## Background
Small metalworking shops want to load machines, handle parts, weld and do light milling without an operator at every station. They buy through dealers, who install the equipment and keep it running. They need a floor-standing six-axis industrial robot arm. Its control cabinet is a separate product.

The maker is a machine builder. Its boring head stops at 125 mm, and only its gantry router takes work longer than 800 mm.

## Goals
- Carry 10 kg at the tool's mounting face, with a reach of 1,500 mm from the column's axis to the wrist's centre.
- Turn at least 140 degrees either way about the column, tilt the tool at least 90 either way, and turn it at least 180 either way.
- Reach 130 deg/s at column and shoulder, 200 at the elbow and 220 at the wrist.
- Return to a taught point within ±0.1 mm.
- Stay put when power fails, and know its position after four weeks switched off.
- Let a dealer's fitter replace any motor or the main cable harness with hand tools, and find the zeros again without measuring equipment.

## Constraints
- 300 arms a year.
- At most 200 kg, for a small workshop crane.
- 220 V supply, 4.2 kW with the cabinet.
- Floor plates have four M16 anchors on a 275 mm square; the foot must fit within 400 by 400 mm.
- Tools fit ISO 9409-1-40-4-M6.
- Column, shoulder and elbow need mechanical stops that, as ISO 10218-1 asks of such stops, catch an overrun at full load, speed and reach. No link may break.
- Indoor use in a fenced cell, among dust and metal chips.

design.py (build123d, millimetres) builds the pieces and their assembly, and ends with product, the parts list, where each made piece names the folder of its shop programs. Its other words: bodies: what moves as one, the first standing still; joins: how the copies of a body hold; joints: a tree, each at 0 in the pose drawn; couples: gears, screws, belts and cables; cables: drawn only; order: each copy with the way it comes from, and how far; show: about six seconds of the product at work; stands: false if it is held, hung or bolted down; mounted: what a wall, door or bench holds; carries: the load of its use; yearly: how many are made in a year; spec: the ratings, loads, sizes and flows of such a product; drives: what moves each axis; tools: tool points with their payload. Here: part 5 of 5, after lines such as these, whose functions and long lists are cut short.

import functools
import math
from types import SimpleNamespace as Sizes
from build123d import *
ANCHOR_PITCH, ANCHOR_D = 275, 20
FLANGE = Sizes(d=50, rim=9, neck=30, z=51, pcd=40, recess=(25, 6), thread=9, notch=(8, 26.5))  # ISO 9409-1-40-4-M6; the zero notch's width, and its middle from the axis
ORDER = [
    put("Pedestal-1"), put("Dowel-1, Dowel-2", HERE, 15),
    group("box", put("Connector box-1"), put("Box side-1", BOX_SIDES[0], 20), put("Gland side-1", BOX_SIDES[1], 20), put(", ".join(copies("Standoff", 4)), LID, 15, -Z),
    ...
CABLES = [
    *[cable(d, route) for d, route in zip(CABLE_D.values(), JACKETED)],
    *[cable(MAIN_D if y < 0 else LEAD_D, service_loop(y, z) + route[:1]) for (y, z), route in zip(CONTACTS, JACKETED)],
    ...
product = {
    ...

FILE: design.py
    # Rails, all from the cabinet unless said: three phases of 200 V from one servo amplifier for each motor (axes 1 and 2: 9 A, 27 A peak; axis 3: 4.5 A, 13 A peak;
    # axes 4 and 5: 1.6 A, 5 A peak; axis 6: 1 A, 3 A peak); 24 V, 3 A for the six brakes, each on its amplifier's brake relay; 5 V, 0.15 A from each amplifier
    # to its encoder; 3.6 V, 0.1 mA for each encoder's turn counter from the two lithium cells on the battery board.
    # Main axes connector: six phases on its 40 A contacts; four brake cores, eight encoder cores and two screens on those of 10 A.
    # Upper axes connector: twelve phases and eight brake cores on its 16 A contacts; sixteen encoder cores and four screens on those of 4 A.
    # Inlet socket: motor 3's phases, the motors' earths and the links' earth on its 16 A contacts; the other 9 phases, 8 brake cores and 28 encoder cores and screens on those of 7.5 A.
    # Cables 1 and 2 run from their glands to the plugs of motors 1 and 2, and cables 3 to 6 to the inlet plug on the elbow; 7 to 12 are their stripped ends in the box, from the connectors.
    # Leads 13 to 16 run from the inlet socket to the plugs of motors 3 to 6; 15 and 16 are gripped in the elbow and by their plugs, and twist between these.
    # 32 and 33 are the own leads of motors 5 and 6, from their sockets in the fork's mouth. Each cable and lead holds three phases, earth, the brake's pair and the encoder's screened pairs.
    # Pairs 17 to 22 take the battery rail into cables 1 to 6 at the glands, so that it stays unbroken when the connector plate is off.
    # Wires 23 to 28 earth base, turret, lower arm, elbow (through the inlet) and fork, each at a screw of its own; the tilting body is earthed by motor 6's lead, through that motor's bare seat.
    # 29 to 31 are the corrugated conduits round cable 1, cable 2 and the rest; each loop is gripped at both ends, and an earth wire leaves only at a saddle.
    # Each battery pair is drawn as one wire, and the conduits smooth; motor 5's lead is laced to motor 6's in the fork
    # Each amplifier guards its motor against overload, behind the cabinet's breaker.
    # The stop button, gate switch and enabling switch act on the cabinet's safety relay, which cuts the amplifiers' torque and the brakes' 24 V.
    "cables": CABLES,
    "order": ORDER,
    "show": [
        {"move": {"axis 1": 55, "axis 2": -75, "axis 3": 40, "axis 5": 0}, "seconds": 1.4},
        {"move": {"axis 2": -88, "axis 3": 30, "axis 5": 23, "axis 6": 90}, "seconds": 0.6},
        {"move": {"axis 2": -35, "axis 3": 55, "axis 5": -10}, "seconds": 0.8},
        {"move": {"axis 1": -115, "axis 4": 90, "axis 5": 85, "axis 6": -180}, "seconds": 1.6},
        {"move": {"axis 2": -80, "axis 3": 35, "axis 4": 0, "axis 5": 10, "axis 6": 0}, "seconds": 1},
        {"move": {"axis 1": 0, "axis 2": 0, "axis 3": 0, "axis 5": 0}, "seconds": 1.2},
    ],
    "stands": False,
    "mounted": ["Pedestal-1"],
    "carries": [{"on": ["Tool flange-1"], "newtons": 100}],
    "spec": {"grams": 170000, "volts": 220, "watts": 4200, "mates": [["Tool flange-1", f"PCD {FLANGE.pcd}"], ["Pedestal-1", f"holes {ANCHOR_PITCH}"]]},
}
